Dear all,

We sell bedroom furniture through our own stores and online, in North America and Europe. We need a tall chest of five drawers for folded clothes, sold flat and put together at home with a screwdriver and a hammer. It should look traditional: white, with dark handles. We expect to sell 20,000 a year.

It may be up to 950 mm wide and 1,300 mm high, and may reach 480 mm out from the wall, with skirtings up to 30 mm thick behind it. Please leave at least 75 mm under it everywhere for a vacuum head. Two people carry it upstairs, so it should weigh no more than 55 kg assembled. Our cartons go up to 1,300 mm long and 460 mm wide.

Each drawer should hold at least 22 litres and 8 kg, open at least 230 mm, and run with one hand, even when pulled off-centre. Gaps round the drawers should be even and no wider than 4 mm. The top will carry a lamp or a small television, 20 kg at most, and shouldn't sag more than 2 mm. People will drag the empty chest into place over carpet.

Children climb on drawers. The chest must pass the stability tests of ASTM F2057-23 without being fixed to anything, including the 27.2 kg child's weight on an open drawer with the rear feet raised 11 mm. It must also come with a wall restraint, for timber studs 16 inches (406 mm) apart and for masonry.

The maker is a general furniture factory with panel and solid-wood shops, upholstery, turning, veneering, presses and finishing lines. It buys from the usual trade suppliers of metalwork, castings, plastics, glass and fittings.

Regards,
Product buying, bedrooms

## Design

**What tips it**

The child's weight governs this chest. 27.2 kg is 267 N, and it hangs on the front of an open drawer, ahead of the front feet. Clothes matter far less, so I settle the balance first.

I make the case 740 x 400 mm over its posts, and 1,180 high with its top of 780 x 440. Glides set 8 mm in from the front and rear put the tipping edge 198 mm ahead of the middle. A drawer opened 235 mm has its face 237 mm beyond that edge. Raising the rear feet 11 mm tilts the chest about 1.6 degrees, which moves the front's upper edge another 33 mm forward. The child then tips with 267 x 0.270 = 72 N m.

Against this stands the chest's own weight. I estimate 53 kg: back 8.5, top 6.3, side frames 10.5, drawers 22.5, slides 3.7, the rest 1.8. Its centre lies about 200 mm behind the tipping edge, which gives 53 x 9.81 x 0.20 = 104 N m. The open drawer, 4.7 kg with its slide rails, moved 235 mm, takes away 11, and the tilt another 10. That leaves 83 against 72.

The margin is thin, and three choices hold it up:

- **A heavy back.** The back is 16 mm MDF, 8.5 kg at the best lever there is. A 3 mm sheet would weigh under 2 kg and lose about 26 N m. The case is deeper than its drawers need, so that 16 mm is enough. A case 370 mm deep and 780 wide would need a 19 mm back for the same margin, and come to nearly 56 kg.
- **A short stroke.** Full extension of a 300 mm slide adds 65 mm to the child's lever: 89 N m against 80, and the chest falls. Even at 260 mm a child on a full drawer tips it, with 88 against 82. I have the slides stopped at 235.
- **One drawer at a time.** A second empty drawer left open costs 11 N m, the whole margin. Keeping the same margin with all five open would take about 12 kg more in the back, so I use an interlock.

**The interlock**

Four steel bars, 12 x 5 mm, stand end to end in a groove in the right side panel, behind the slides. Each has a pin near its foot and its head, and hangs by the head pin on a slide's cabinet rail. Each drawer carries a beech wedge, 9 mm thick, in the 13 mm beside its right wall. Any drawer but the top one, as it opens, runs its wedge under the foot pin beside it and lifts that bar and all above it by 8 to 9 mm. The lifted head pins then stand in front of the higher wedges' noses. The open drawer's wedge also covers the head pin below it, so the lower bars can rise only 2 to 3 mm. The bars fall back by their own weight. The lowest drawer lifts all four, about 0.4 kg or 4 N.

**Drawers that run straight**

Wooden runners would be simple. But with 230 mm of a 320 mm drawer out, 90 mm is still guided, and a push 180 mm off-centre at a friction of 0.4 gives 2 x 0.4 x 180 / 90 = 1.6. Anything above 1 jams. I buy ball slides, 45 x 300 mm, rated 45 kg a pair. Clothes and drawer weigh under 13 kg, but the tested child makes that 40, and a 35 mm pair, rated 25, falls short of the child alone. They need 12.7 to 13.2 mm a side, and I draw 13.0. Upright slots in the drawer rails let the user level the fronts.

The drawers sit at a pitch of 201 mm with 3 mm gaps. Inside, each is 620 x 300 x 128 mm, or 23.8 litres. The 15 mm MDF sides are joined to the front by cams. The back is plywood, because screws enter its ends. The 4 mm MDF bottom lies in grooves on all four edges, and a plywood strip under its middle makes two nearly square bays, which sag less than half as much as one long one.

Each front is a 12 mm panel with 9 mm strips glued round it. A solid 21 mm front would add about 0.5 kg a drawer, all of it at the tipping edge or ahead of it. The strips also hide the cam bolts' holes, which go right through the panel. The knobs are die-cast zinc, painted near-black; standing on the recessed panel, they end 9.5 mm behind the top's front edge.

**The case**

Each side is a 15 mm MDF panel tongued into two pine posts 32 mm square, glued in the factory, so the buyer never has to square it up. The frame is 1,153 mm long, which fits the carton. A one-piece back, 676 x 1,050, doesn't fit, so I make three equal boards just under 350 mm wide. Each is cammed at two places to each rear post, and together they keep the case from racking sideways.

At the front, a pine rail runs under the lowest drawer. A second lies flat above the third drawer, in the 51 mm between two drawer boxes, so that the sides can't spread further than the slides allow. Dragging the empty chest puts about 53 x 9.81 x 0.4 / 4 = 52 N on each foot. A steel bracket therefore ties each front leg to the rail's underside.

The top is 25 mm MDF. Taken as a beam over 676 mm, it sags 0.9 mm under 20 kg; 18 mm board would sag 2.4. At the full 950 mm width even 25 mm would sag 1.7.

MDF creeps, though, and in time the sag can triple, to 2.6 mm. A third pine rail, the same as the second, therefore lies flat under the middle of the top, 18 mm above the highest drawer box. Creep leaves the top a stiffness of about 480 N m2, and the rail about 215 if its own sag doubles. With the span's cube at 0.309 m3, the two together sag 196 x 0.309 / (48 x 695) = 0.0018 m, or 1.8 mm. The top's own weight adds about 0.3, which makes 2.1, over the 2 mm allowed. So the top needs another such rail, close behind the drawer front, which brings the same sum to about 1.6. It isn't in the model yet.

**Making it at 20,000 a year**

Boards are sawn to size, then routed and bored in jigs. Cam bores are blind, so each leaves a floor: 3 mm in 15 mm board. The back boards are all alike and fit either way up. Posts have their grain lengthwise and stopped grooves with round ends. Strips share one width and are glued in a press. The volume carries a die for the knobs, which asks for draft and a parting line at the rim, and a progressive die for the brackets, which asks for one thickness and holes clear of the bend. Lock bars are sawn from flat bar, drilled and zinc plated. Wood is painted white, except the wedges, which are oiled so that the pins slide. Slides, cams, bolts, dowels, pins, screws, glides and wall kits are bought.

**Putting it together**

The factory glues the side frames and fronts and presses the pins into the bars. At home, the bars go into their groove first, because the slides' cabinet rails then hold them in. Rails and back boards go onto one side, the other side closes the case, and the top is cammed down. Brackets, glides and strap brackets follow. Each drawer's bottom slides in before its back is screwed on. The chest is strapped to the wall, then the drawers go in one at a time.

The wall kit is two nylon straps 406 mm apart, each looped through a bracket on the chest and one on the wall. Each wall screw goes into a stud, or into a plug in masonry.

**Check against the brief**

- Width 780 of 950 and height 1,180 of 1,300: met. Reach from the wall with a 30 mm skirting, 450 of 480: met.
- Clearance below, 75 mm: met; 86 mm at the brackets, the lowest place, and about 100 between them.
- Mass 55 kg: not shown yet. The sums give about 53; to be weighed on a finished chest, since paint, a denser board and the added top rail could use up the difference.
- Carton, 1,300 x 460 mm: met; the longest piece is 1,153 mm and the widest 440, which leaves 10 mm a side for packing.
- 22 litres: met, 23.8. Opening 230 mm: met, 235, though the rear of the drawer stays under the top.
- 8 kg a drawer: to be tested at the corners and the bottom; the slides' rating covers it.
- One-hand running: to be tested.
- Gaps, 4 mm at most: 3 mm as drawn, but not shown with tolerances. The slots level the fronts, yet nothing adjusts them sideways, so the errors of boards and bores have to be added up.
- Top, 2 mm: met by the sums at first, under 0.9 mm; missed in time, at 2.1, until the added rail is in. MDF creeps, so a lasting load is to be tested, at the front edge too, which the rail doesn't reach.
- Dragging on carpet: to be tested.
- Screwdriver and hammer: met for the chest itself; fixing it to masonry also takes a drill.
- F2057-23: to be tested. By the sums, 8 kg in the open drawer tips with 5 N m and a 44 N pull at the top knobs with 46, both against 93; the child gives 72 against 83.
- Wall restraint: supplied for studs and masonry; its hold is to be tested. With a skirting thinner than 28 mm the facing brackets touch, so the wall brackets must go to one side.

Weak spots remain. The back's board must weigh at least 700 kg/m3. A heavier child, or one on a full drawer with the others empty, can still tip an unstrapped chest. With the drawer full, the tested child gives 80 N m against 83; 3 N m is less than the error of my estimated weights, so a child on a full drawer, like a heavier one, still needs the straps. The slides are rated for a load spread over the drawer, and the child hangs at its front, so the stability test also has to show that they hold. The slide room has only 0.2 to 0.3 mm to spare a side, and boards at the ends of their tolerances can use that up; limits for the painted thickness of the sides and the length of rails and backs must be set before release. A blocked lower drawer still moves up to 17 mm before it stops. How hard a pull it then withstands is still open: the lock pins and the wedges' screws have to be worked out, and the interlock tested with the chest.

design.py (build123d, millimetres) builds the pieces and their assembly, and ends with product, the parts list, where each made piece names the folder of its shop programs. Its other words: bodies: what moves as one, the first standing still; joins: how the copies of a body hold; joints: a tree, each at 0 in the pose drawn; after: joints that move first; flexible: thin and springy; followers: pushed along until they touch; order: each copy with the way it comes from, and how far; show: about six seconds of the product at work; in_place: wound, tied or threaded where it sits; carries: the load of its use; yearly: how many are made in a year; spec: the ratings, loads, sizes and flows of such a product.

FILE: design.py
"""Five-drawer flat-pack chest: framed sides on four posts, framed drawers on ball slides, one open at a time."""
from build123d import *


# Case
WIDTH, DEPTH, HEIGHT = 740, 400, 1180  # over the posts; floor to top
TOP_T, OVERHANG, BEVEL = 25, 20, 13
POST, FOOT, TAPER_Z = 32, 20, 68  # the leg's inner face slopes from TAPER_Z down to FOOT
SKIRT_Z, RAIL_H = 105, 42  # floor to the lower rails; the front rail's height
RAIL_T = 24
STRIP, SIDE_STRIP_T, FRONT_STRIP_T = 35, 6, 9  # framing of sides and fronts
EASE = 1  # radius on the long edges that a hand meets
BOARD = 15  # side panels and drawer walls
TONGUE, TONGUE_T, TONGUE_Z, TONGUE_R, TONGUE_PLAY = 8, 8, 125, 5, 0.3  # side panel into post
CROSS_RAILS = [(-100, 751), (0, HEIGHT - TOP_T)]  # y and upper face: one behind the fronts, one under the top against its creep
BACK_BOARDS, BACK_T, BACK_GAP = 3, 16, 0.5  # they tie the rear posts together, and are the counterweight to an open drawer
BACK_CAM = 125  # from a board's centre line
GLIDE_D, GLIDE_H, GLIDE_IN = 14, 2, 8  # GLIDE_IN from the chest's front and rear, for the longest stance
CASE_H, INSIDE, SPAN = HEIGHT - TOP_T, WIDTH - 2 * POST, DEPTH - 2 * POST
LOW_RAIL_Z, PANEL_H, PANEL_Z = SKIRT_Z + RAIL_H / 2, CASE_H - SKIRT_Z, (CASE_H + SKIRT_Z) / 2
BACK_PITCH = PANEL_H / BACK_BOARDS
BACK_ZS = [SKIRT_Z + (k + 0.5) * BACK_PITCH for k in range(BACK_BOARDS)]

# Drawers; heights count from the front's lower edge, depths from its back
DRAWERS, GAP, KNOB_X = 5, 3, 180
FRONT_T = 12
BOX_Z, BOX_H, BOX_L, ROOM_L = 9, 150, 320, 300  # the sides; ROOM_L is the clear depth
BOTTOM_T, GROOVE_W, GROOVE, BOTTOM_PLAY = 4, 4.6, 6, 0.5
SUPPORT_W, SUPPORT_T = 48, 18  # under the bottom's middle
CORNER_ZS, SLIDE_Z, SLIDE_Y = (46, 138), 92, 1  # corner fittings; the slide's front end
PITCH = (CASE_H - SKIRT_Z - RAIL_H - GAP) / DRAWERS
FRONT_W, FRONT_H = INSIDE - 2 * GAP, PITCH - GAP
DRAWER_Y = -DEPTH / 2 + FRONT_STRIP_T + FRONT_T
DRAWER_ZS = [SKIRT_Z + RAIL_H + GAP + k * PITCH for k in range(DRAWERS)]
GROOVE_Z = BOX_Z + SUPPORT_T + GROOVE_W / 2

# Three-part ball slide 45 x 300, 12.7 thick, with out-stops short of full extension against tipping
SLIDE_L, SLIDE_T, SLIDE_STEEL, SLIDE_BALL, STROKE = 300, 12.7, 1, 3.2, 235
SLIDE_HOLE, SLIDE_SLOT = 4.5, 6  # the drawer rail's upright slots set the front's height
SLIDE_HS, SLIDE_RACE = (45, 38, 31), 7.6  # heights of the three rails; the balls' distance from the case
CASE_RAIL_HOLES, DRAWER_RAIL_HOLES = (37, 165, 261), (35, 265)
SLIDE_STOP, SLIDE_LUG = -4, 3  # the stops' faces, from the front end, and their size; they meet after half the stroke
SLIDE_FLOAT = 0.3  # a slide takes up to 0.5 more room than its thickness, and never less
ROOM_W = INSIDE - 2 * (SLIDE_T + SLIDE_FLOAT + BOARD)

# Interlock
# A stack of bars lies in a groove of the right panel, behind the slides; each hangs by its head pin on a case rail.
# A drawer that opens runs its wedge between two pins and lifts the bars above, whose head pins then stand before the
# noses of the higher wedges. It also covers the head pin below, so that no lower drawer can lift its bar.
BARS, BAR_Y, BAR_W, BAR_T, BAR_GAP = DRAWERS - 1, -157, 12, 5, 0.4  # BAR_GAP: from end to end
BAR_GROOVE_W, BAR_GROOVE, BAR_OVERRUN = 12.7, 5.5, 2  # the groove is that much longer than the stack needs
PIN_D, PIN_L, PIN_PLAY, PIN_LEAD = 5, 16, 2, 3  # a pin's room above or below the wedge's nose, and ahead of it
WEDGE_L, WEDGE_H, WEDGE_T, WEDGE_NOSE, WEDGE_RAMP, WEDGE_SCREW = 284, 20, 9, 9, 24, 105
LIFT = WEDGE_H - WEDGE_NOSE - PIN_PLAY
WEDGE_Y = BAR_Y - DRAWER_Y + PIN_D / 2 + PIN_LEAD + WEDGE_L / 2  # its middle
WEDGE_Z = SLIDE_Z + SLIDE_HS[0] / 2 + PIN_D + PIN_PLAY  # its lower edge
BAR_L, PIN_SPAN = PITCH - BAR_GAP, PITCH - WEDGE_NOSE - 2 * PIN_PLAY - PIN_D
BAR_ZS = [z + WEDGE_Z + (WEDGE_NOSE + PITCH) / 2 for z in DRAWER_ZS[:BARS]]
BAR_GROOVE_ZS = (BAR_ZS[0] - PITCH / 2 - BAR_OVERRUN, BAR_ZS[-1] + PITCH / 2 + LIFT + BAR_OVERRUN)

# Wall restraint: two kits, each a bracket on the back, one on the wall and a ratchet strap through both
# The strap is closed with the chest up to 150 from the wall, and drawn up by its tail from above.
STRAP_X, WALL_GAP = 203, 35  # studs 16 inches apart; the wall as drawn, behind a thick skirting
STRAP_W, STRAP_T, STRAP_HEAD = 7.6, 1.6, (11.8, 12, 7.6)
LUG_W, LUG_T, LUG_UP, LUG_OUT, LUG_HOLE = 20, 2, 10, 14, 5.5  # the bracket; its flange lies LUG_UP above its screw
LUG_SLOT, LUG_WEB = (11, 3), 4.5
STRAP_LOOP = WALL_GAP - 2 * (LUG_OUT - LUG_WEB) + 0.2  # round the webs of both brackets
PLUG_D, PLUG_BORE, PLUG_L = 8, 3.6, 40

# 15 mm cam for 15 mm board, 34 mm bolt, 8 x 30 dowel, screws
CAM_D, CAM_H, CAM_BORE, CAM_AXIS, CAM_BACK, CAM_TURN = 15, 11.5, 12, 7.5, 34, 84
BOLT_HOLE, BOLT_THREAD, BOLT_THREAD_L, EDGE_BORE, FACE_DEPTH = 5, 6.2, 11, 8, 12
DOWEL_D, DOWEL_L, DOWEL_IN_FACE, DOWEL_DEPTH = 8, 30, 11, 20
CAM_PLAY, GLUE_PLAY = 0.2, 0.06  # off the cam's and the dowel's diameter
RAIL_CAM, RAIL_DOWEL = 7, -11  # from the rail's centre line
TOP_CAM_Y, TOP_DOWEL_Y = 112, 80
PILOT, CLEAR, COUNTERSINK, SCREW_DEPTH, STRAP_DEPTH = 2.8, 4.5, 8, 27, 14.5  # for 4 mm screws
SMALL_PILOT, PAN_DEPTH = 2.4, 16  # for 3.5 mm screws

# Leg bracket: a leaf on the leg and an arm under the rail
BRACKET_T, BRACKET_W, BRACKET_H, BRACKET_R = 1.52, 28, 19, 2
LEAF_HOLES = [(-7.5, 12), (7.5, 12)]  # across, below the rail
BRACKET_L, BRACKET_NECK, BRACKET_SHOULDER, ARM_HOLES = 66, 16, 5, (40, 58)
ARM_OUTLINE = [(0, BRACKET_W / 2), (BRACKET_SHOULDER, BRACKET_W / 2),
               (BRACKET_SHOULDER + (BRACKET_W - BRACKET_NECK) / 2, BRACKET_NECK / 2), (BRACKET_L, BRACKET_NECK / 2)]

# Knob
KNOB_D, RIM_Z, RIM_H, STEM_D = 28, 13, 1.8, 10
BEADS, BEAD_R, BEAD_RING = 36, 1, 12.6
DOME_R, FIELD_R, FIELD_Z = 11.4, 9, 18.3
WELL_R, WELL_Z, BOSS_R = 3.6, 17, 1.8  # the dimple in the middle, and the bead in it
PETALS, PETAL_R, PETAL_FROM, PETAL_TO = 16, 1.3, 3.9, 7.5
KNOB_WALL, KNOB_CORE_D, KNOB_CORE_L = 2.4, 3.1, 12.5
KNOB_THREAD, KNOB_TAP_DRILL, KNOB_TAP, KNOB_DRILL = 4, 3.3, 10, 13  # M4

BOTH = (-1, 1)  # left and right, or front and rear
ON_FACE = (Align.CENTER, Align.CENTER, Align.MAX)  # boards lie under z = 0, the face that is worked
FLIP = Rot(180, 0, 0)
IN_EDGE = Pos(0, 0, -CAM_AXIS) * Rot(0, 90, 0)  # from a place on a board's edge to the bore under it
TO_CAM = Pos(-CAM_BACK, 0, 0)


def edge(x, y, facing):
    """A place where a board's face meets its edge; its x axis points out of the board."""
    return Location((x, y, 0), facing)


# Places of holes, in each piece's own coordinates
RAIL_CAMS = [edge(s * INSIDE / 2, RAIL_CAM, 90 - 90 * s) for s in BOTH]
RAIL_DOWELS = [Pos(0, RAIL_DOWEL - RAIL_CAM, CAM_AXIS - RAIL_T / 2) * at for at in RAIL_CAMS]  # in the middle of the thickness
BACK_CAMS = [edge(s * INSIDE / 2, t * BACK_CAM, 90 - 90 * s) for s in BOTH for t in BOTH]
BACK_DOWELS = [Pos(0, 0, CAM_AXIS - BACK_T / 2) * edge(s * INSIDE / 2, 0, 90 - 90 * s) for s in BOTH]
PANEL_CAMS, PANEL_DOWELS = ([edge(CASE_H, s * y, 0) for s in BOTH] for y in (TOP_CAM_Y, TOP_DOWEL_Y))
SIDE_CAMS = {hand: [edge(z, 0, -90 * hand) for z in CORNER_ZS] for hand in BOTH}
SUPPORT_CAMS = [edge(0, 0, 180)]
TOP_BOLTS, TOP_DOWELS = ([(s * (INSIDE / 2 + CAM_AXIS), t * y) for s in BOTH for t in BOTH] for y in (TOP_CAM_Y, TOP_DOWEL_Y))
FRONT_BOLTS = [(s * (ROOM_W / 2 + CAM_AXIS), z) for s in BOTH for z in CORNER_ZS] + [(0, BOX_Z + CAM_AXIS)]
KNOB_HOLES = [(s * KNOB_X, FRONT_H / 2) for s in BOTH]
FRONT_GROOVE_L = ROOM_W + 2 * GROOVE + GROOVE_W
RAIL_BRACKET_HOLES = [Pos(s * (INSIDE / 2 - x), -RAIL_H / 2, POST / 2 - RAIL_T) * Rot(90, 0, 0) for s in BOTH for x in ARM_HOLES]
BACK_STRAP_HOLES = [Pos(s * STRAP_X, t * BACK_CAM, -BACK_T) * FLIP for s in BOTH for t in BOTH]  # any board fits at the top, either way up
SIDE_SCREWS = {hand: [Pos(z, hand * (ROOM_L + BOARD / 2), -BOARD) * FLIP for z in CORNER_ZS] for hand in BOTH}
SIDE_PILOTS = {hand: [Pos(SLIDE_Z, hand * (SLIDE_Y + y), -BOARD) * FLIP for y in DRAWER_RAIL_HOLES] for hand in BOTH}
WEDGE_HOLES = [Pos(k * WEDGE_SCREW, WEDGE_H / 2) for k in (-1, 0, 1)]
ON_SIDE = Pos(WEDGE_Z, WEDGE_Y, -BOARD - WEDGE_T) * Rot(0, 0, 90) * FLIP  # the wedge on the right drawer side
SIDE_PILOTS[1] += [ON_SIDE * at * Pos(0, 0, -WEDGE_T) for at in WEDGE_HOLES]
BAR_HOLES = [Pos(s * PIN_SPAN / 2, 0) for s in BOTH]  # foot, head
BACK_PILOTS = [Pos(s * ROOM_W / 2, z, -BOARD / 2) * Rot(0, 90 * s, 0) for s in BOTH for z in CORNER_ZS]
BACK_SCREW = Pos(0, BOX_Z + SUPPORT_T / 2, -BOARD) * FLIP
SUPPORT_PILOT = Pos(ROOM_L, 0, -SUPPORT_T / 2) * Rot(0, 90, 0)


def cam_seats(cams, dowels=()):
    """Bores for cams in a board's face, and for their bolts and dowels in its edge."""
    with Locations(*[at * TO_CAM for at in cams]):
        Hole(CAM_D / 2, CAM_BORE)
    with Locations(*[at * IN_EDGE for at in cams]):
        Hole(EDGE_BORE / 2, CAM_BACK)
    for at in dowels:
        with Locations(at * IN_EDGE):
            Hole(DOWEL_D / 2, DOWEL_DEPTH)


def make_top():
    with BuildPart() as top:
        with BuildSketch():
            Rectangle(WIDTH + 2 * OVERHANG, DEPTH + 2 * OVERHANG)
        extrude(amount=TOP_T)
        chamfer(top.edges().group_by(Axis.Z)[0], BEVEL)
        fillet(top.edges().group_by(Axis.Z)[-1], EASE)
        with Locations(*TOP_BOLTS):
            Hole(BOLT_HOLE / 2, FACE_DEPTH)
        with Locations(*TOP_DOWELS):
            Hole(DOWEL_D / 2, FACE_DEPTH)
    return top.part


def post_holes(hand, end):
    """Places, diameter and depth of the holes in a post's inner face."""
    if end < 0:
        thickness, bolts, dowels = RAIL_T, [LOW_RAIL_Z + RAIL_CAM], [LOW_RAIL_Z + RAIL_DOWEL]
    else:
        thickness, bolts, dowels = BACK_T, [z + t * BACK_CAM for z in BACK_ZS for t in BOTH], BACK_ZS
    bolt, dowel = (hand * end * (POST / 2 - thickness + under) for under in (CAM_AXIS, thickness / 2))
    holes = [([(z, bolt) for z in bolts], BOLT_HOLE, FACE_DEPTH), ([(z, dowel) for z in dowels], DOWEL_D, FACE_DEPTH)]
    if end < 0:
        holes.append(([(SKIRT_Z - down, y) for y, down in LEAF_HOLES], SMALL_PILOT, PAN_DEPTH))
    return holes


def make_post(hand, end):
    """Lies along x, the height above the floor, with its inner face up."""
    with BuildPart() as post:
        with BuildSketch(Plane.YZ.offset(GLIDE_H)):
            with Locations((0, -POST / 2)):
                RectangleRounded(POST, POST, EASE)
        extrude(amount=CASE_H - GLIDE_H)
        with BuildSketch(Plane.XZ):  # taper
            Polygon((GLIDE_H, 0), (GLIDE_H, FOOT - POST), (TAPER_Z, 0), align=None)
        extrude(amount=POST, both=True, mode=Mode.SUBTRACT)
        with BuildSketch(Plane.XZ.offset(hand * end * POST / 2)):  # stopped groove for the side panel
            z = TONGUE_T / 2 - BOARD
            SlotArc(Edge.make_line((TONGUE_Z - TONGUE_R, z), (CASE_H, z)), TONGUE_T + TONGUE_PLAY)
        extrude(amount=TONGUE + TONGUE_PLAY, both=True, mode=Mode.SUBTRACT)
        for places, d, depth in post_holes(hand, end):
            with Locations(*places):
                Hole(d / 2, depth)
    return post.part


def panel_holes(hand):
    """Places, diameter and depth of the holes in a side panel for the slides and the cross rails."""
    slides = [(z + SLIDE_Z, hand * (DRAWER_Y + SLIDE_Y + y)) for z in DRAWER_ZS for y in CASE_RAIL_HOLES]
    bolts, dowels = ([(z - under, hand * (rail_y + y)) for rail_y, z in CROSS_RAILS] for under, y in ((CAM_AXIS, RAIL_CAM), (RAIL_T / 2, RAIL_DOWEL)))
    return [(slides, PILOT, FACE_DEPTH), (bolts, BOLT_HOLE, FACE_DEPTH), (dowels, DOWEL_D, FACE_DEPTH)]


def make_side_panel(hand):
    """Lies along x, the height above the floor, with its inner face up."""
    with BuildPart() as panel:
        with BuildSketch() as outline:  # a tongue along each edge, notched at the bottom
            with Locations((PANEL_Z, 0)):
                Rectangle(PANEL_H, SPAN)
            with Locations(((TONGUE_Z + CASE_H) / 2, 0)):
                Rectangle(CASE_H - TONGUE_Z, SPAN + 2 * TONGUE)
            fillet(outline.vertices().group_by(Axis.X)[1].sort_by(Axis.Y)[1:3], TONGUE_R)
        extrude(amount=-BOARD)
        with Locations(*[(PANEL_Z, s * (SPAN + TONGUE) / 2) for s in BOTH]):  # rebates
            Box(PANEL_H, TONGUE, BOARD - TONGUE_T, align=ON_FACE, mode=Mode.SUBTRACT)
        if hand > 0:
            with BuildSketch():  # groove for the lock bars
                SlotArc(Edge.make_line(*[(z, BAR_Y) for z in BAR_GROOVE_ZS]), BAR_GROOVE_W)
            extrude(amount=-BAR_GROOVE, mode=Mode.SUBTRACT)
        cam_seats(PANEL_CAMS, PANEL_DOWELS)
        for places, d, depth in panel_holes(hand):
            with Locations(*places):
                Hole(d / 2, depth)
    return panel.part


def make_strip(length, thickness):
    """Framing strip, glued on a panel."""
    with BuildPart() as strip:
        with BuildSketch(Plane.YZ):
            with Locations((0, -thickness / 2)):
                RectangleRounded(STRIP, thickness, EASE)
        extrude(amount=length / 2, both=True)
    return strip.part


def make_side_rail():
    return make_strip(SPAN, SIDE_STRIP_T)


def make_drawer_stile():
    return make_strip(FRONT_H, FRONT_STRIP_T)


def make_drawer_rail():
    return make_strip(FRONT_W - 2 * STRIP, FRONT_STRIP_T)


def make_cross_rail():
    with BuildPart() as rail:
        with BuildSketch(Plane.YZ):
            with Locations((0, -RAIL_T / 2)):
                RectangleRounded(RAIL_H, RAIL_T, EASE)
        extrude(amount=INSIDE / 2, both=True)
        cam_seats(RAIL_CAMS, RAIL_DOWELS)
    return rail.part


def make_front_rail():
    with BuildPart() as rail:
        add(make_cross_rail())
        with Locations(*RAIL_BRACKET_HOLES):
            Hole(SMALL_PILOT / 2, PAN_DEPTH)
    return rail.part


def make_back():
    """One of the back's boards, with its inner face up."""
    with BuildPart() as back:
        Box(INSIDE, BACK_PITCH - BACK_GAP, BACK_T, align=ON_FACE)
        cam_seats(BACK_CAMS, BACK_DOWELS)
        with Locations(*BACK_STRAP_HOLES):
            Hole(PILOT / 2, STRAP_DEPTH)
    return back.part


def make_drawer_front():
    """Its back is up. The framing strips cover the bolts' holes."""
    with BuildPart() as front:
        with Locations((0, FRONT_H / 2)):
            Box(FRONT_W, FRONT_H, FRONT_T, align=ON_FACE)
        fillet(front.edges().filter_by(Axis.X), EASE)
        with BuildSketch():  # stopped groove for the bottom
            with Locations((0, GROOVE_Z)):
                SlotOverall(FRONT_GROOVE_L, GROOVE_W)
        extrude(amount=-GROOVE, mode=Mode.SUBTRACT)
        with Locations(*FRONT_BOLTS):
            Hole(BOLT_HOLE / 2)
        with Locations(*KNOB_HOLES):
            Hole(CLEAR / 2)
    return front.part


def make_drawer_side(hand):
    """Its inner face is up, and x is the height."""
    with BuildPart() as side:
        with Locations((BOX_Z + BOX_H / 2, hand * BOX_L / 2)):
            Box(BOX_H, BOX_L, BOARD, align=ON_FACE)
        fillet(side.edges().filter_by(Axis.Y), EASE)
        with Locations((GROOVE_Z, hand * BOX_L / 2)):
            Box(GROOVE_W, BOX_L, GROOVE, align=ON_FACE, mode=Mode.SUBTRACT)
        cam_seats(SIDE_CAMS[hand])
        with Locations(*SIDE_SCREWS[hand]):
            CounterSinkHole(CLEAR / 2, COUNTERSINK / 2, counter_sink_angle=90)
        with Locations(*SIDE_PILOTS[hand]):
            Hole(PILOT / 2, FACE_DEPTH)
    return side.part


def make_drawer_back():
    with BuildPart() as back:
        with Locations((0, BOX_Z + BOX_H / 2)):
            Box(ROOM_W, BOX_H, BOARD, align=ON_FACE)
        fillet(back.edges().filter_by(Axis.X), EASE)
        with Locations((0, GROOVE_Z)):
            Box(ROOM_W, GROOVE_W, GROOVE, align=ON_FACE, mode=Mode.SUBTRACT)
        with Locations(*BACK_PILOTS):
            Hole(PILOT / 2, SCREW_DEPTH)
        with Locations(BACK_SCREW):
            CounterSinkHole(CLEAR / 2, COUNTERSINK / 2, counter_sink_angle=90)
    return back.part


def make_drawer_bottom():
    with BuildPart() as bottom:
        lap = GROOVE - BOTTOM_PLAY
        Box(ROOM_W + 2 * lap, ROOM_L + 2 * lap, BOTTOM_T, align=ON_FACE)
    return bottom.part


def make_bottom_support():
    """Its underside is up."""
    with BuildPart() as support:
        with Locations((ROOM_L / 2, 0)):
            Box(ROOM_L, SUPPORT_W, SUPPORT_T, align=ON_FACE)
        cam_seats(SUPPORT_CAMS)
        with Locations(SUPPORT_PILOT):
            Hole(PILOT / 2, SCREW_DEPTH)
    return support.part


def make_lock_wedge():
    """The front ramp lifts the bars as the drawer opens, the rear one as it is put in."""
    with BuildPart() as wedge:
        with BuildSketch():
            half = [(WEDGE_L / 2, 0), (WEDGE_L / 2, WEDGE_NOSE), (WEDGE_L / 2 - WEDGE_RAMP, WEDGE_H)]
            Polygon(*half, *[(-x, y) for x, y in half[::-1]], align=None)
        extrude(amount=-WEDGE_T)
        with Locations(*WEDGE_HOLES):
            CounterSinkHole(CLEAR / 2, COUNTERSINK / 2, counter_sink_angle=90)
    return wedge.part


def make_lock_bar():
    with BuildPart() as bar:
        Box(BAR_L, BAR_W, BAR_T, align=ON_FACE)
        with Locations(*BAR_HOLES):
            Hole(PIN_D / 2)
    return bar.part

def make_knob_blank():
    """The knob as cast: a hollow-backed dome with a rosette and a beaded rim, on a tapered stem."""
    rim, ceiling = KNOB_D / 2, FIELD_Z - KNOB_WALL
    with BuildPart() as knob:
        with BuildSketch(Plane.XZ) as section:
            with BuildLine():
                Polyline((FIELD_R, FIELD_Z), (WELL_R, FIELD_Z), (WELL_R - 1, WELL_Z), (0, WELL_Z),
                         (0, KNOB_CORE_L), (KNOB_CORE_D / 2 - 0.35, KNOB_CORE_L), (KNOB_CORE_D / 2, 0), (STEM_D / 2, 0),
                         (STEM_D / 2 + 0.5, ceiling), (FIELD_R - 0.5, ceiling), (DOME_R - 1, RIM_Z),
                         (rim, RIM_Z), (rim - 0.1, RIM_Z + RIM_H), (DOME_R, RIM_Z + RIM_H))
                RadiusArc((DOME_R, RIM_Z + RIM_H), (FIELD_R, FIELD_Z), -6)
            make_face()
            fillet(section.vertices().filter_by_position(Axis.Y, ceiling - 0.1, ceiling + 0.1), 1)
        revolve(axis=Axis.Z)
        with Locations((0, 0, WELL_Z - 0.1)):
            Sphere(BOSS_R)
        with Locations((0, 0, RIM_Z + RIM_H - 0.2)), PolarLocations(BEAD_RING, BEADS):
            Sphere(BEAD_R)
        with BuildPart(mode=Mode.PRIVATE) as petal:
            with BuildSketch():
                with BuildLine():
                    Polyline((PETAL_TO + PETAL_R, 0), (PETAL_FROM, 0), (PETAL_FROM + 0.3, 0.5), (PETAL_TO, PETAL_R))
                    RadiusArc((PETAL_TO, PETAL_R), (PETAL_TO + PETAL_R, 0), PETAL_R)
                make_face()
            revolve(axis=Axis.X)
        with Locations((0, 0, FIELD_Z - 0.15)), PolarLocations(0, PETALS):
            add(petal.part)
    return knob.part


def make_knob():
    with BuildPart() as knob:
        add(make_knob_blank())
        Hole(KNOB_THREAD / 2, KNOB_TAP)
        Hole(KNOB_TAP_DRILL / 2, KNOB_DRILL)
    return knob.part

def make_bracket():
    """The corner between leg and rail is the y axis: the leaf hangs down, the arm runs along x."""
    with BuildPart() as bracket:
        with BuildSketch(Plane.XZ) as section:
            Polygon((0, 0), (0, -BRACKET_H), (BRACKET_T, -BRACKET_H), (BRACKET_T, -BRACKET_T), (BRACKET_L, -BRACKET_T), (BRACKET_L, 0), align=None)
            fillet(section.vertices().sort_by_distance((BRACKET_T, -BRACKET_T))[0], BRACKET_T)
            fillet(section.vertices().sort_by_distance((0, 0))[0], 2 * BRACKET_T)
        extrude(amount=BRACKET_W / 2, both=True)
        with BuildSketch() as plan:
            Polygon(*[(x, -y) for x, y in ARM_OUTLINE], *ARM_OUTLINE[::-1], align=None)
            fillet(plan.vertices().filter_by_position(Axis.X, BRACKET_SHOULDER, BRACKET_L), BRACKET_R)
        extrude(amount=-BRACKET_H, mode=Mode.INTERSECT)
        fillet(bracket.edges().filter_by(Axis.X).group_by(Axis.Z)[0], BRACKET_R)
        with Locations(*[(x, 0) for x in ARM_HOLES], *[Pos(0, y, -down) * Rot(0, 90, 0) for y, down in LEAF_HOLES]):
            Hole(CLEAR / 2, 2 * BRACKET_T)
    return bracket.part


# Bought parts


def turned(*outline):
    """A part revolved about z from (radius, z) points."""
    with BuildPart() as part:
        with BuildSketch(Plane.XZ):
            with BuildLine():
                Polyline((0, outline[0][1]), *outline, (0, outline[-1][1]), close=True)
            make_face()
        revolve(axis=Axis.Z)
    return part.part


def cross_headed(body, top, span):
    with BuildPart() as screw:
        add(body)
        with Locations((0, 0, top)), PolarLocations(0, 2, angular_range=180):
            Box(span, span / 5, span / 3, align=ON_FACE, mode=Mode.SUBTRACT)
    return screw.part


def make_wood_screw(d, length):
    return cross_headed(turned((0.15, -length), (d / 2, 1.2 * d - length), (d / 2, -d / 2), (d, 0)), 0, d)


def make_pan_screw(d, length):
    return cross_headed(turned((0.35, -length), (d / 2, 0.8 * d - length), (d / 2, 0), (0.95 * d, 0), (0.95 * d, 0.45 * d), (0.65 * d, 0.8 * d)), 0.8 * d, d)


def make_slide_screw():
    return cross_headed(turned((0.35, -12), (2, -9), (2, 0), (3.75, 0), (3.75, 0.7), (2.5, 1.6)), 1.6, 4)


def make_knob_screw():
    return cross_headed(turned((1.55, -20), (2, -19.5), (2, 0), (4, 0), (4, 1.4), (2.45, 3.1)), 3.1, 4)


def make_cam_bolt():
    neck = CAM_BACK - 4.1  # the face that the cam pulls on
    return cross_headed(turned((2, -BOLT_THREAD_L), (BOLT_THREAD / 2, 2 - BOLT_THREAD_L), (BOLT_THREAD / 2, 0), (3.75, 0), (3.75, 1.5), (3, 1.5), (3, neck - 5),
                               (2, neck - 4), (2, neck), (3.4, neck + 0.5), (3.4, neck + 1.7), (2.6, neck + 2.5)), neck + 2.5, 4)


def make_cam():
    with BuildPart() as cam:
        Cylinder((CAM_D - CAM_PLAY) / 2, CAM_H, align=ON_FACE)
        with Locations((1.1, 0, -3)):  # eccentric track that draws the bolt's head in
            Cylinder(5, CAM_H, align=ON_FACE, mode=Mode.SUBTRACT)
        with BuildSketch(Plane.XZ):  # slot for the bolt's neck
            with Locations((CAM_D / 2, -CAM_AXIS)):
                Rectangle(9, 4.6)
        revolve(axis=Axis.Z, revolution_arc=200, mode=Mode.SUBTRACT)
        with Locations((CAM_D / 2, 0, 3.7 - CAM_AXIS)):  # mouth, open below
            Box(CAM_D, 7.4, CAM_H, align=ON_FACE, mode=Mode.SUBTRACT)
    return cross_headed(cam.part, 0, CAM_D / 2)


def make_dowel():
    r, low, high = (DOWEL_D - GLUE_PLAY) / 2, -DOWEL_IN_FACE, DOWEL_L - DOWEL_IN_FACE
    return turned((r - 1, low), (r, low + 1), (r, high - 1), (r - 1, high))


def make_lock_pin():
    r = PIN_D / 2
    return turned((r - 0.2, 0), (r, 0.4), (r, PIN_L - 0.6), (r - 0.6, PIN_L))


def make_glide():
    return turned((0.1, -14), (0.9, -11), (0.9, 0), (GLIDE_D / 2, 0), (GLIDE_D / 2, GLIDE_H / 2), (GLIDE_D / 2 - 1, GLIDE_H))


def make_strap_bracket():
    """Its leaf lies on z = 0 round the screw, and its slotted flange stands out above it."""
    with BuildPart() as lug:
        with BuildSketch(Plane.YZ) as section:
            top = LUG_UP + LUG_T
            Polygon((-LUG_W / 2, 0), (top, 0), (top, LUG_OUT), (LUG_UP, LUG_OUT), (LUG_UP, LUG_T), (-LUG_W / 2, LUG_T), align=None)
            fillet(section.vertices().sort_by_distance((LUG_UP, LUG_T))[0], LUG_T)
            fillet(section.vertices().sort_by_distance((top, 0))[0], 2 * LUG_T)
        extrude(amount=LUG_W / 2, both=True)
        Hole(LUG_HOLE / 2)
        with BuildSketch(Plane.XZ):
            with Locations((0, LUG_OUT - LUG_WEB - LUG_SLOT[1] / 2)):
                SlotOverall(*LUG_SLOT)
        extrude(amount=-2 * LUG_UP, mode=Mode.SUBTRACT)
    return lug.part


def make_strap():
    """Closed round the y axis. Its tail, which leaves the head toward -z, is left off"""
    r, (head_l, _, head_h) = STRAP_LOOP / 2, STRAP_HEAD
    with BuildPart() as strap:
        with Locations((-r - STRAP_T / 2, 0, -r - head_h / 2)):  # ratchet head
            Box(*STRAP_HEAD)
            fillet(strap.edges().filter_by(Axis.Z), head_l / 5)
            fillet(strap.faces().sort_by(Axis.Z)[0].edges(), STRAP_T / 3)
            Box(2 * STRAP_T, STRAP_W + 0.6, head_h, mode=Mode.SUBTRACT)
            Box(STRAP_T, STRAP_W, head_h)
        with BuildSketch(Plane.XZ):
            for size, mode in ((r + STRAP_T, Mode.ADD), (r, Mode.SUBTRACT)):
                Circle(size, mode=mode)
                Rectangle(size, size, align=Align.MAX, mode=mode)
        extrude(amount=STRAP_W / 2, both=True)
    return strap.part


def make_plug():
    with BuildPart() as plug:
        add(turned((PLUG_D / 2, -PLUG_L), (PLUG_D / 2, -1), (PLUG_D / 2 + 1.5, 0)))
        Hole(PLUG_BORE / 2)
    return plug.part


def slide_channel(height, web, lip, length):
    """One rail of a slide: its web lies at z = web, its lips reach to z = lip, and it runs back from x = 0."""
    with BuildPart() as rail:
        with BuildSketch(Plane.YZ):
            with Locations((0, (web + lip) / 2)):
                Rectangle(height, abs(lip - web))
            with Locations((0, (web + lip) / 2 + (SLIDE_STEEL if web < lip else -SLIDE_STEEL))):
                Rectangle(height - 2 * SLIDE_STEEL, abs(lip - web), mode=Mode.SUBTRACT)
        extrude(amount=-length)
    return rail.part


def ball_rows(outer, x):
    """The two rows of balls inside the rail of that height."""
    return Locations(*[Pos(x, s * (outer / 2 - SLIDE_STEEL - 1.25), SLIDE_RACE) * Rot(0, 90, 0) for s in BOTH])


def make_slide_case_rail():
    with BuildPart() as rail:
        add(slide_channel(SLIDE_HS[0], 0, SLIDE_T - 1.8, SLIDE_L))
        with ball_rows(SLIDE_HS[0], -SLIDE_L / 2):
            Cylinder(SLIDE_BALL / 2 + 0.1, SLIDE_L, mode=Mode.SUBTRACT)
        with Locations((1.5 - SLIDE_L, 0, SLIDE_T - 3)):  # buffer at the rear
            Box(3, 12, SLIDE_T - 3, align=ON_FACE)
        with Locations((SLIDE_STOP + SLIDE_LUG / 2, 7, 3.1)):  # stop for the middle rail
            Box(SLIDE_LUG, SLIDE_LUG, 3, align=ON_FACE)
        with Locations(*[(-x, 0) for x in CASE_RAIL_HOLES]):
            Hole(SLIDE_HOLE / 2)
    return rail.part


def make_slide_middle_rail():
    with BuildPart() as rail:
        add(Pos(-1, 0) * slide_channel(SLIDE_HS[1], 3.4, SLIDE_T - 1.4, SLIDE_L - 4))
        with Locations((SLIDE_STOP - (STROKE + SLIDE_LUG) / 2, 7, 4.3)):  # meets the case rail's stop
            Box(SLIDE_LUG, SLIDE_LUG, 3, align=ON_FACE)
        with Locations((SLIDE_STOP + SLIDE_LUG / 2, 7, 11.4)):  # stop for the release lever
            Box(SLIDE_LUG, SLIDE_LUG, 7.5, align=ON_FACE)
        with Locations(*[(-x, 0) for x in CASE_RAIL_HOLES]):  # lets the case screws through
            Hole(5)
        with ball_rows(SLIDE_HS[0], -0.74 * SLIDE_L):  # balls, drawn as bars
            Cylinder(SLIDE_BALL / 2, 0.44 * SLIDE_L)
        with ball_rows(SLIDE_HS[1], -0.26 * SLIDE_L):
            Cylinder(SLIDE_BALL / 2, 0.44 * SLIDE_L)
    return rail.part


def make_slide_drawer_rail():
    with BuildPart() as rail:
        add(slide_channel(SLIDE_HS[2], SLIDE_T, 5.2, SLIDE_L - 3))
        with ball_rows(SLIDE_HS[1], -SLIDE_L / 2):
            Cylinder(SLIDE_BALL / 2 + 0.1, SLIDE_L, mode=Mode.SUBTRACT)
        with Locations((-0.4, 0, SLIDE_T)):  # pushes the middle rail home
            Box(0.8, 8, SLIDE_T - 3.4, align=ON_FACE)
        with BuildSketch():
            with Locations(*[(-x, 0) for x in DRAWER_RAIL_HOLES]):
                SlotOverall(SLIDE_SLOT, SLIDE_HOLE, rotation=90)
        extrude(amount=SLIDE_T, mode=Mode.SUBTRACT)
    return rail.part


def make_slide_lever():
    """Its barb ends the stroke; pressed aside, it lets the drawer out."""
    with BuildPart() as lever:
        with BuildSketch(Plane.XY.offset(SLIDE_T - SLIDE_STEEL)):
            with Locations((SLIDE_STOP - STROKE / 2, 0)):
                Polygon((-55, -4), (-45, -4), (-45, 1), (28, 1), (28, 4), (0, 4), (0, 7.5), (-15, 4), (-55, 4), align=None)
        extrude(amount=-1.5)
    return lever.part


# Places
LEFT, RIGHT, FRONT, REAR, DOWN, UP = (-1, 0, 0), (1, 0, 0), (0, -1, 0), (0, 1, 0), (0, 0, -1), (0, 0, 1)


def board(at, along, face):
    return Plane(at, x_dir=along, z_dir=face).location


WALL = {s: board((s * INSIDE / 2, 0, 0), UP, (-s, 0, 0)) for s in BOTH}
RAILS = [board((0, RAIL_T - DEPTH / 2, LOW_RAIL_Z), LEFT, REAR), *[Pos(0, y, z) for y, z in CROSS_RAILS]]
BOARDS = [board((0, DEPTH / 2 - BACK_T, z), RIGHT, FRONT) for z in BACK_ZS]
STRAPS = [board((s * STRAP_X, DEPTH / 2, BACK_ZS[-1] + BACK_CAM), LEFT, REAR) for s in BOTH]
ANCHORS = [at * Pos(0, 0, WALL_GAP) * Rot(0, 180, 0) for at in STRAPS]
LOCK_BARS = [WALL[1] * Pos(z, BAR_Y, (BAR_T - BAR_GROOVE) / 2) for z in BAR_ZS]
BRACKETS = [Pos(s * INSIDE / 2, (POST - DEPTH) / 2, SKIRT_Z) * Rot(0, 0, 90 + 90 * s) for s in BOTH]
BOXES = [Pos(0, DRAWER_Y, z) for z in DRAWER_ZS]
FRONTS = [box * board((0, 0, 0), LEFT, REAR) for box in BOXES]
SIDES = {s: [box * board((s * ROOM_W / 2, 0, 0), UP, (-s, 0, 0)) for box in BOXES] for s in BOTH}
BACKS = [box * board((0, ROOM_L, 0), RIGHT, FRONT) for box in BOXES]
SUPPORTS = [box * board((0, 0, BOX_Z), REAR, DOWN) for box in BOXES]
SLIDES = [box * board((s * INSIDE / 2, SLIDE_Y, SLIDE_Z), FRONT, (-s, 0, 0)) for box in BOXES for s in BOTH]
CASE_CAMS, CASE_DOWELS = (  # the left ends of the rails and the back, their right ends, then the top
    sorted([rail * at for rail in RAILS for at in in_rail] + [back * at for back in BOARDS for at in in_back], key=lambda at: at.position.X > 0)
    + [WALL[s] * at for s in BOTH for at in in_panel]
    for in_rail, in_back, in_panel in ((RAIL_CAMS, BACK_CAMS, PANEL_CAMS), (RAIL_DOWELS, BACK_DOWELS, PANEL_DOWELS)))
SIDE_BOLTS, SIDE_DOWELS = len(RAILS) + 2 * BACK_BOARDS, len(RAILS) + BACK_BOARDS  # how many a side frame takes
DRAWER_CAMS = [at for k in range(DRAWERS) for at in [SIDES[s][k] * c for s in BOTH for c in SIDE_CAMS[s]] + [SUPPORTS[k] * SUPPORT_CAMS[0]]]

if __name__ == "__main__":
    side_rail, stile, drawer_rail, back_board = make_side_rail(), make_drawer_stile(), make_drawer_rail(), make_back()
    cross_rail = make_cross_rail()
    front, back, bottom, support = make_drawer_front(), make_drawer_back(), make_drawer_bottom(), make_bottom_support()
    left_side, right_side, knob, bracket = make_drawer_side(-1), make_drawer_side(1), make_knob(), make_bracket()
    case_rail, middle_rail, inner_rail = make_slide_case_rail(), make_slide_middle_rail(), make_slide_drawer_rail()
    lever, cam, bolt, dowel, glide = make_slide_lever(), make_cam(), make_cam_bolt(), make_dowel(), make_glide()
    wedge, bar, pin, lug, strap = make_lock_wedge(), make_lock_bar(), make_lock_pin(), make_strap_bracket(), make_strap()
    slide_screw, wedge_screw, box_screw, knob_screw = make_slide_screw(), make_wood_screw(4, 20), make_wood_screw(4, 40), make_knob_screw()
    bracket_screw, strap_screw, wall_screw = make_pan_screw(3.5, 16), make_pan_screw(4.2, 16), make_pan_screw(5, 50)
    post_y = (DEPTH - POST) / 2
    assembly = Compound(children=[
        Pos(0, 0, CASE_H) * make_top(),  # Top-1
        Pos(0, -post_y, 0) * WALL[-1] * make_post(-1, -1),  # Left front post-1
        Pos(0, post_y, 0) * WALL[-1] * make_post(-1, 1),  # Left rear post-1
        Pos(0, -post_y, 0) * WALL[1] * make_post(1, -1),  # Right front post-1
        Pos(0, post_y, 0) * WALL[1] * make_post(1, 1),  # Right rear post-1
        WALL[-1] * make_side_panel(-1),  # Left panel-1
        WALL[1] * make_side_panel(1),  # Right panel-1
        *[WALL[s] * Location((z, 0, -BOARD), 90) * side_rail for s in BOTH for z in (SKIRT_Z + STRIP / 2, CASE_H - STRIP / 2)],  # Side rail
        RAILS[0] * make_front_rail(),  # Front rail-1
        *[at * cross_rail for at in RAILS[1:]],  # Cross rail
        *[at * back_board for at in BOARDS],  # Back
        *[at * bracket for at in BRACKETS],  # Bracket
        *[at * front for at in FRONTS],  # Drawer front
        *[at * Location((s * (FRONT_W - STRIP) / 2, FRONT_H / 2, -FRONT_T), 90) * stile for at in FRONTS for s in BOTH],  # Drawer stile
        *[at * Pos(0, z, -FRONT_T) * drawer_rail for at in FRONTS for z in (STRIP / 2, FRONT_H - STRIP / 2)],  # Drawer rail
        *[at * left_side for at in SIDES[-1]],  # Left drawer side
        *[at * right_side for at in SIDES[1]],  # Right drawer side
        *[at * back for at in BACKS],  # Drawer back
        *[at * Pos(0, ROOM_L / 2, BOX_Z + SUPPORT_T + BOTTOM_T) * bottom for at in BOXES],  # Drawer bottom
        *[at * support for at in SUPPORTS],  # Bottom support
        *[at * ON_SIDE * wedge for at in SIDES[1]],  # Lock wedge
        *[at * ON_SIDE * hole * wedge_screw for at in SIDES[1] for hole in WEDGE_HOLES],  # Wedge screw
        *[at * bar for at in LOCK_BARS],  # Lock bar
        *[at * hole * Pos(0, 0, -BAR_T) * pin for at in LOCK_BARS for hole in BAR_HOLES],  # Lock pin
        *[at * Pos(x, z, -FRONT_T) * FLIP * knob for at in FRONTS for x, z in KNOB_HOLES],  # Knob
        *[at * Pos(x, z) * knob_screw for at in FRONTS for x, z in KNOB_HOLES],  # Knob screw
        *[at * case_rail for at in SLIDES],  # Slide case rail
        *[at * Pos(0, 0, SLIDE_FLOAT / 2) * middle_rail for at in SLIDES],  # Slide middle rail
        *[at * Pos(0, 0, SLIDE_FLOAT) * inner_rail for at in SLIDES],  # Slide drawer rail
        *[at * Pos(0, 0, SLIDE_FLOAT) * lever for at in SLIDES],  # Slide lever
        *[at * Pos(-x, 0, SLIDE_STEEL) * slide_screw for at in SLIDES for x in CASE_RAIL_HOLES],  # Case slide screw
        *[at * Pos(-x, 0, SLIDE_T + SLIDE_FLOAT - SLIDE_STEEL) * FLIP * slide_screw for at in SLIDES for x in DRAWER_RAIL_HOLES],  # Drawer slide screw
        *[SIDES[s][k] * at * box_screw for k in range(DRAWERS) for s in BOTH for at in SIDE_SCREWS[s]],  # Corner screw
        *[at * BACK_SCREW * box_screw for at in BACKS],  # Support screw
        *[at * TO_CAM * Rot(0, 0, -CAM_TURN) * cam for at in CASE_CAMS],  # Case cam
        *[at * TO_CAM * Rot(0, 0, -CAM_TURN) * cam for at in DRAWER_CAMS],  # Drawer cam
        *[at * IN_EDGE * FLIP * bolt for at in CASE_CAMS],  # Case bolt
        *[at * IN_EDGE * FLIP * bolt for at in DRAWER_CAMS],  # Drawer bolt
        *[at * IN_EDGE * FLIP * dowel for at in CASE_DOWELS],  # Dowel
        *[at * Pos(BRACKET_T, y, -down) * Rot(0, 90, 0) * bracket_screw for at in BRACKETS for y, down in LEAF_HOLES],  # Leg screw
        *[at * Pos(x, 0, -BRACKET_T) * FLIP * bracket_screw for at in BRACKETS for x in ARM_HOLES],  # Rail screw
        *[Pos(s * (WIDTH - FOOT) / 2, t * (DEPTH / 2 - GLIDE_IN), GLIDE_H) * FLIP * glide for s in BOTH for t in BOTH],  # Glide
        *[at * lug for at in STRAPS + ANCHORS],  # Strap bracket

        *[at * Pos(0, LUG_UP + LUG_T / 2, WALL_GAP / 2) * Rot(90, 0, -90) * strap for at in STRAPS],  # Wall strap
        *[at * Pos(0, 0, LUG_T) * strap_screw for at in STRAPS],  # Strap screw
        *[at * Pos(0, 0, LUG_T) * wall_screw for at in ANCHORS],  # Wall screw
        *[at * make_plug() for at in ANCHORS],  # Wall plug
    ])


def copies(name, count, k=0):
    """The names of the k-th set of so many copies."""
    return [f"{name}-{k * count + i + 1}" for i in range(count)]


def put(names, way, travel=40):
    return {"put": names, "from": way, "travel": travel}


def lock(name, place):
    """A cam drops over its bolt's head and is turned."""
    face = Plane(place * TO_CAM)
    return {**put([name], face.z_dir, 20), "turn": {"at": face.origin, "axis": face.z_dir, "angle": CAM_TURN}}


def bar_parts(k):
    return [f"Lock bar-{k + 1}", *copies("Lock pin", 2, k)]


def bar_steps(k):
    return [{"group": f"bar {k + 1}", "steps": [{"put": bar_parts(k)[:1]}, put(bar_parts(k)[1:], LEFT)]}, put([f"@bar {k + 1}"], LEFT)]


def side_steps(k, name):
    inward = (RIGHT, LEFT)[k]
    slides = [2 * n + k for n in range(DRAWERS)]
    return [{"put": [f"{name} panel-1"]}, put([f"{name} front post-1"], FRONT), put([f"{name} rear post-1"], REAR),
            put(copies("Side rail", 2, k), (LEFT, RIGHT)[k]),
            *[step for n in range(BARS) for step in bar_steps(n) if name == "Right"],
            *[put([f"Slide case rail-{n + 1}", f"Slide middle rail-{n + 1}"], inward) for n in slides],
            put([screw for n in slides for screw in copies("Case slide screw", 3, n)], inward),
            put(copies("Case bolt", SIDE_BOLTS, k) + copies("Dowel", SIDE_DOWELS, k), inward)]


def drawer_steps(k):
    return [{"put": [f"Drawer front-{k + 1}"]}, put(copies("Drawer stile", 2, k), FRONT), put(copies("Drawer rail", 2, k), FRONT),
            put(copies("Knob", 2, k), FRONT), put(copies("Knob screw", 2, k) + copies("Drawer bolt", 5, k), REAR),
            put([f"Left drawer side-{k + 1}", f"Right drawer side-{k + 1}", f"Bottom support-{k + 1}"], REAR),
            *[lock(name, DRAWER_CAMS[5 * k + n]) for n, name in enumerate(copies("Drawer cam", 5, k))],
            put([f"Drawer bottom-{k + 1}"], REAR, BOX_L + 20), put([f"Drawer back-{k + 1}"], REAR), put([f"Support screw-{k + 1}"], REAR, 50),
            *[put(names, way, 50) for n, way in ((2 * k, LEFT), (2 * k + 1, RIGHT))
              for names in (copies("Corner screw", 2, n), [f"Slide drawer rail-{n + 1}", f"Slide lever-{n + 1}"], copies("Drawer slide screw", 2, n))],
            put([f"Lock wedge-{k + 1}"], RIGHT), put(copies("Wedge screw", len(WEDGE_HOLES), k), RIGHT)]

def insert(k):
    """On its way in, a drawer's wedge lifts the bars above it."""
    lifted = {name: (0, 0, LIFT) for n in range(k - 1, BARS) for name in bar_parts(n)}
    return [{"group": f"drawer {k}", "steps": drawer_steps(k - 1)}, {**put([f"@drawer {k}"], FRONT, DEPTH), "aside": lifted}]


def anchor_steps(k):
    return [{"put": [f"Wall plug-{k}"]}, put([f"Strap bracket-{k + 2}"], FRONT), put([f"Wall screw-{k}"], FRONT, 80)]


def case_locks(numbers):
    return [lock(f"Case cam-{n + 1}", CASE_CAMS[n]) for n in numbers]


def slide(name, on, body, place):
    return {"name": name, "type": "slide", "on": on, "moves": body, "at": place.position, "axis": FRONT, "range": [0, STROKE / 2]}


def wood_screw(head, d, length, grams):
    return {"bought": f"{head} wood screw {d} x {length}, cross recess", "material": "zinc steel", "finish": "zinc steel", "grams": grams,
            "threads": [{"male": True, "d": d, "pitch": round(-0.45 * d, 1), "from": [0, 0, 0], "to": [0, 0, -length]}]}


MDF = ["Top", "Left panel", "Right panel", "Side rail", "Back", "Drawer front", "Drawer stile", "Drawer rail", "Left drawer side",
       "Right drawer side", "Drawer bottom"]
PLYWOOD = ["Drawer back", "Bottom support"]  # they take screws in their edges
PINE = ["Left front post", "Left rear post", "Right front post", "Right rear post", "Front rail", "Cross rail"]
# The slide's hold-in detent, which keeps the drawer shut, isn't drawn
SLIDE = {"bought": "three-part ball drawer slide 45 x 300, opens 235, with release lever and hold-in detent, 45 kg a pair",
         "material": "zinc steel", "finish": "zinc steel"}
CAM = {"bought": "cabinet cam fitting 15 x 11.5, board 15, for bolt 34, zinc", "material": "zinc", "finish": "zinc", "grams": 7.4}
BOLT = {"bought": "cam connector bolt 34, wood thread, 5 mm hole, for 15 mm cam", "material": "zinc steel", "finish": "zinc steel", "grams": 8.7,
        "threads": [{"male": True, "d": BOLT_THREAD, "pitch": -2.2, "from": [0, 0, 0], "to": [0, 0, -BOLT_THREAD_L]}]}
DOWELLED = [f"{side} {name}" for side in ("Left", "Right") for name in ["front post"] + len(CROSS_RAILS) * ["panel"] + BACK_BOARDS * ["rear post"]] + 4 * ["Top"]
NUMBERS = range(1, DRAWERS + 1)

product = {
    "name": "Five-drawer chest",
    "yearly": 20000,
    "pieces": {
        **{name: {"folder": name.lower().replace(" ", "_"), "material": material, "finish": "white paint"}
           for material, names in (("MDF", MDF), ("plywood", PLYWOOD), ("pine", PINE)) for name in names},
        "Knob": {"folder": "knob", "material": "zinc", "finish": "#2a2826 paint"},
        "Bracket": {"folder": "bracket", "material": "steel DC01", "finish": "black paint"},
        "Lock wedge": {"folder": "lock_wedge", "material": "beech", "finish": "beech"},
        "Lock bar": {"folder": "lock_bar", "material": "mild steel S235", "finish": "zinc steel"},
        "Lock pin": {"bought": "grooved pin 5 x 16, ISO 8745", "material": "mild steel", "finish": "zinc steel", "grams": 2.4},  # drawn smooth
        "Slide case rail": {**SLIDE, "grams": 134}, "Slide middle rail": {**SLIDE, "grams": 128}, "Slide drawer rail": {**SLIDE, "grams": 107},
        "Slide lever": {**SLIDE, "material": "acetal (POM)", "finish": "black plastic", "grams": 1, "flexible": True},
        "Case cam": CAM, "Drawer cam": CAM, "Case bolt": BOLT, "Drawer bolt": BOLT,
        "Dowel": {"bought": "beech dowel pin 8 x 30, fluted", "material": "beech", "finish": "beech", "grams": 1},  # drawn smooth
        "Knob screw": {"bought": "ISO7045 M4x20"},
        "Case slide screw": wood_screw("wafer-head", 4, 12, 1.3), "Drawer slide screw": wood_screw("wafer-head", 4, 12, 1.3),
        "Corner screw": {"bought": "WOOD 4x40"}, "Support screw": {"bought": "WOOD 4x40"}, "Wedge screw": {"bought": "WOOD 4x20"},
        "Leg screw": wood_screw("pan-head", 3.5, 16, 1.4), "Rail screw": wood_screw("pan-head", 3.5, 16, 1.4),
        "Strap screw": wood_screw("pan-head", 4.2, 16, 2.2), "Wall screw": wood_screw("pan-head", 5, 50, 7),
        "Glide": {"bought": "nail-on furniture glide 14 x 2, nail 1.8 x 14", "material": "PA6", "finish": "white plastic", "grams": 0.7},  # its nail is steel
        "Strap bracket": {"bought": "anti-tip kit bracket 20 x 22 x 14, steel 2 mm", "material": "zinc steel", "finish": "zinc steel", "grams": 9},
        "Wall strap": {"bought": "cable tie of an anti-tip kit, 7.6 x 400, nylon, 540 N", "material": "pa66", "finish": "natural white nylon", "grams": 5.5},
        "Wall plug": {"bought": "universal wall plug 8 x 40 for masonry and plasterboard, screws 4.5 to 6", "material": "PA6", "finish": "grey plastic", "grams": 2},
    },
    "bodies": {
        "case": [],
        **{f"middle rail {n}": [f"Slide middle rail-{n}"] for n in range(1, 2 * DRAWERS + 1)},
        **{f"box {k}": [name for step in drawer_steps(k - 1) for name in step["put"]] for k in NUMBERS},
        **{f"lock bar {k + 1}": bar_parts(k) for k in range(BARS)},
    },
    "joins": [
        *[[f"{side} {end} post-1", f"{side} panel-1", "glue"] for side in ("Left", "Right") for end in ("front", "rear")],
        *[[rail, f"{side} panel-1", "glue"] for k, side in enumerate(("Left", "Right")) for rail in copies("Side rail", 2, k)],
        *[[f"Dowel-{n}", f"{name}-1", "glue"] for n, name in enumerate(DOWELLED, 1)],  # their other ends stay dry
        *[[strip, f"Drawer front-{k}", "glue"] for k in NUMBERS for name in ("Drawer stile", "Drawer rail") for strip in copies(name, 2, k - 1)],
        *[[pin, f"Lock bar-{k + 1}", "press"] for k in range(BARS) for pin in copies("Lock pin", 2, k)],
        *[[f"Wall strap-{k}", f"Strap bracket-{n}", "linked"] for k in (1, 2) for n in (k, k + 2)],
    ],
    # The hand moves only the drawer, through both half strokes; it runs on both middle rails and drags them along
    # With both release levers pressed the drawer comes right out; the ranges end at their barbs
    # A lock bar's lift counts from the bar below, which carries it up; the gap between their ends isn't taken up
    "joints": [joint for k in NUMBERS for joint in (
        slide(f"left slide {k}", "case", f"middle rail {2 * k - 1}", SLIDES[2 * k - 2]),
        slide(f"drawer {k}", f"middle rail {2 * k - 1}", f"box {k}", SLIDES[2 * k - 2]),
        {**slide(f"right slide {k}", "case", f"middle rail {2 * k}", SLIDES[2 * k - 1]), "after": {f"drawer {k}": STROKE / 2}})]
    + [{"name": f"lock {k + 1}", "type": "slide", "on": f"lock bar {k}" if k else "case", "moves": f"lock bar {k + 1}", "at": at.position, "axis": UP, "range": [0, LIFT]}
       for k, at in enumerate(LOCK_BARS)],
    "followers": [{"joint": f"lock {k + 1}", "between": [f"Lock pin-{2 * k + 1}", f"Lock wedge-{k + 1}"], "toward": -1} for k in range(BARS)],
    "order": [
        *side_steps(0, "Left"),
        put(["Front rail-1", *copies("Cross rail", len(CROSS_RAILS)), *copies("Back", BACK_BOARDS)], RIGHT), *case_locks(range(SIDE_BOLTS)),
        {"group": "right side", "steps": side_steps(1, "Right")}, put(["@right side"], RIGHT), *case_locks(range(SIDE_BOLTS, 2 * SIDE_BOLTS)),
        {"group": "top", "steps": [{"put": ["Top-1"]}, put(copies("Case bolt", len(CASE_CAMS))[-4:] + copies("Dowel", len(CASE_DOWELS))[-4:], DOWN)]},
        put(["@top"], UP), *case_locks(range(2 * SIDE_BOLTS, len(CASE_CAMS))),
        # The case lies on its back for the brackets and glides
        put(copies("Bracket", 2), DOWN), put(copies("Leg screw", 2), RIGHT), put(copies("Leg screw", 2, 1), LEFT),
        put(copies("Rail screw", 4) + copies("Glide", 4), DOWN),
        put(copies("Strap bracket", 2), REAR), put(copies("Strap screw", 2), REAR),
        *[step for k in (1, 2) for step in ({"group": f"anchor {k}", "steps": anchor_steps(k)}, put([f"@anchor {k}"], REAR, 60))],
        {"put": copies("Wall strap", 2), "in_place": "threaded"},
        *[step for k in NUMBERS for step in insert(k)],
    ],
    "show": [{"move": {f"{joint} {k}": out for joint in ("left slide", "right slide", "drawer")}, "seconds": 1.5}
             for k in (4, 2) for out in (STROKE / 2, 0)],
    "carries": [{"on": ["Top-1"], "newtons": 250}, {"on": copies("Drawer bottom", DRAWERS), "newtons": DRAWERS * 90}],
    # The chest stands by itself and is 440 deep; how far the wall's brackets and plugs lie behind it depends on the room
    "spec": {"size": [WIDTH + 2 * OVERHANG, None, HEIGHT],
             "loads": [{"on": f"Drawer front-{DRAWERS}", "newtons": 267, "way": DOWN}]},  # a child on a drawer, ASTM F2057
}
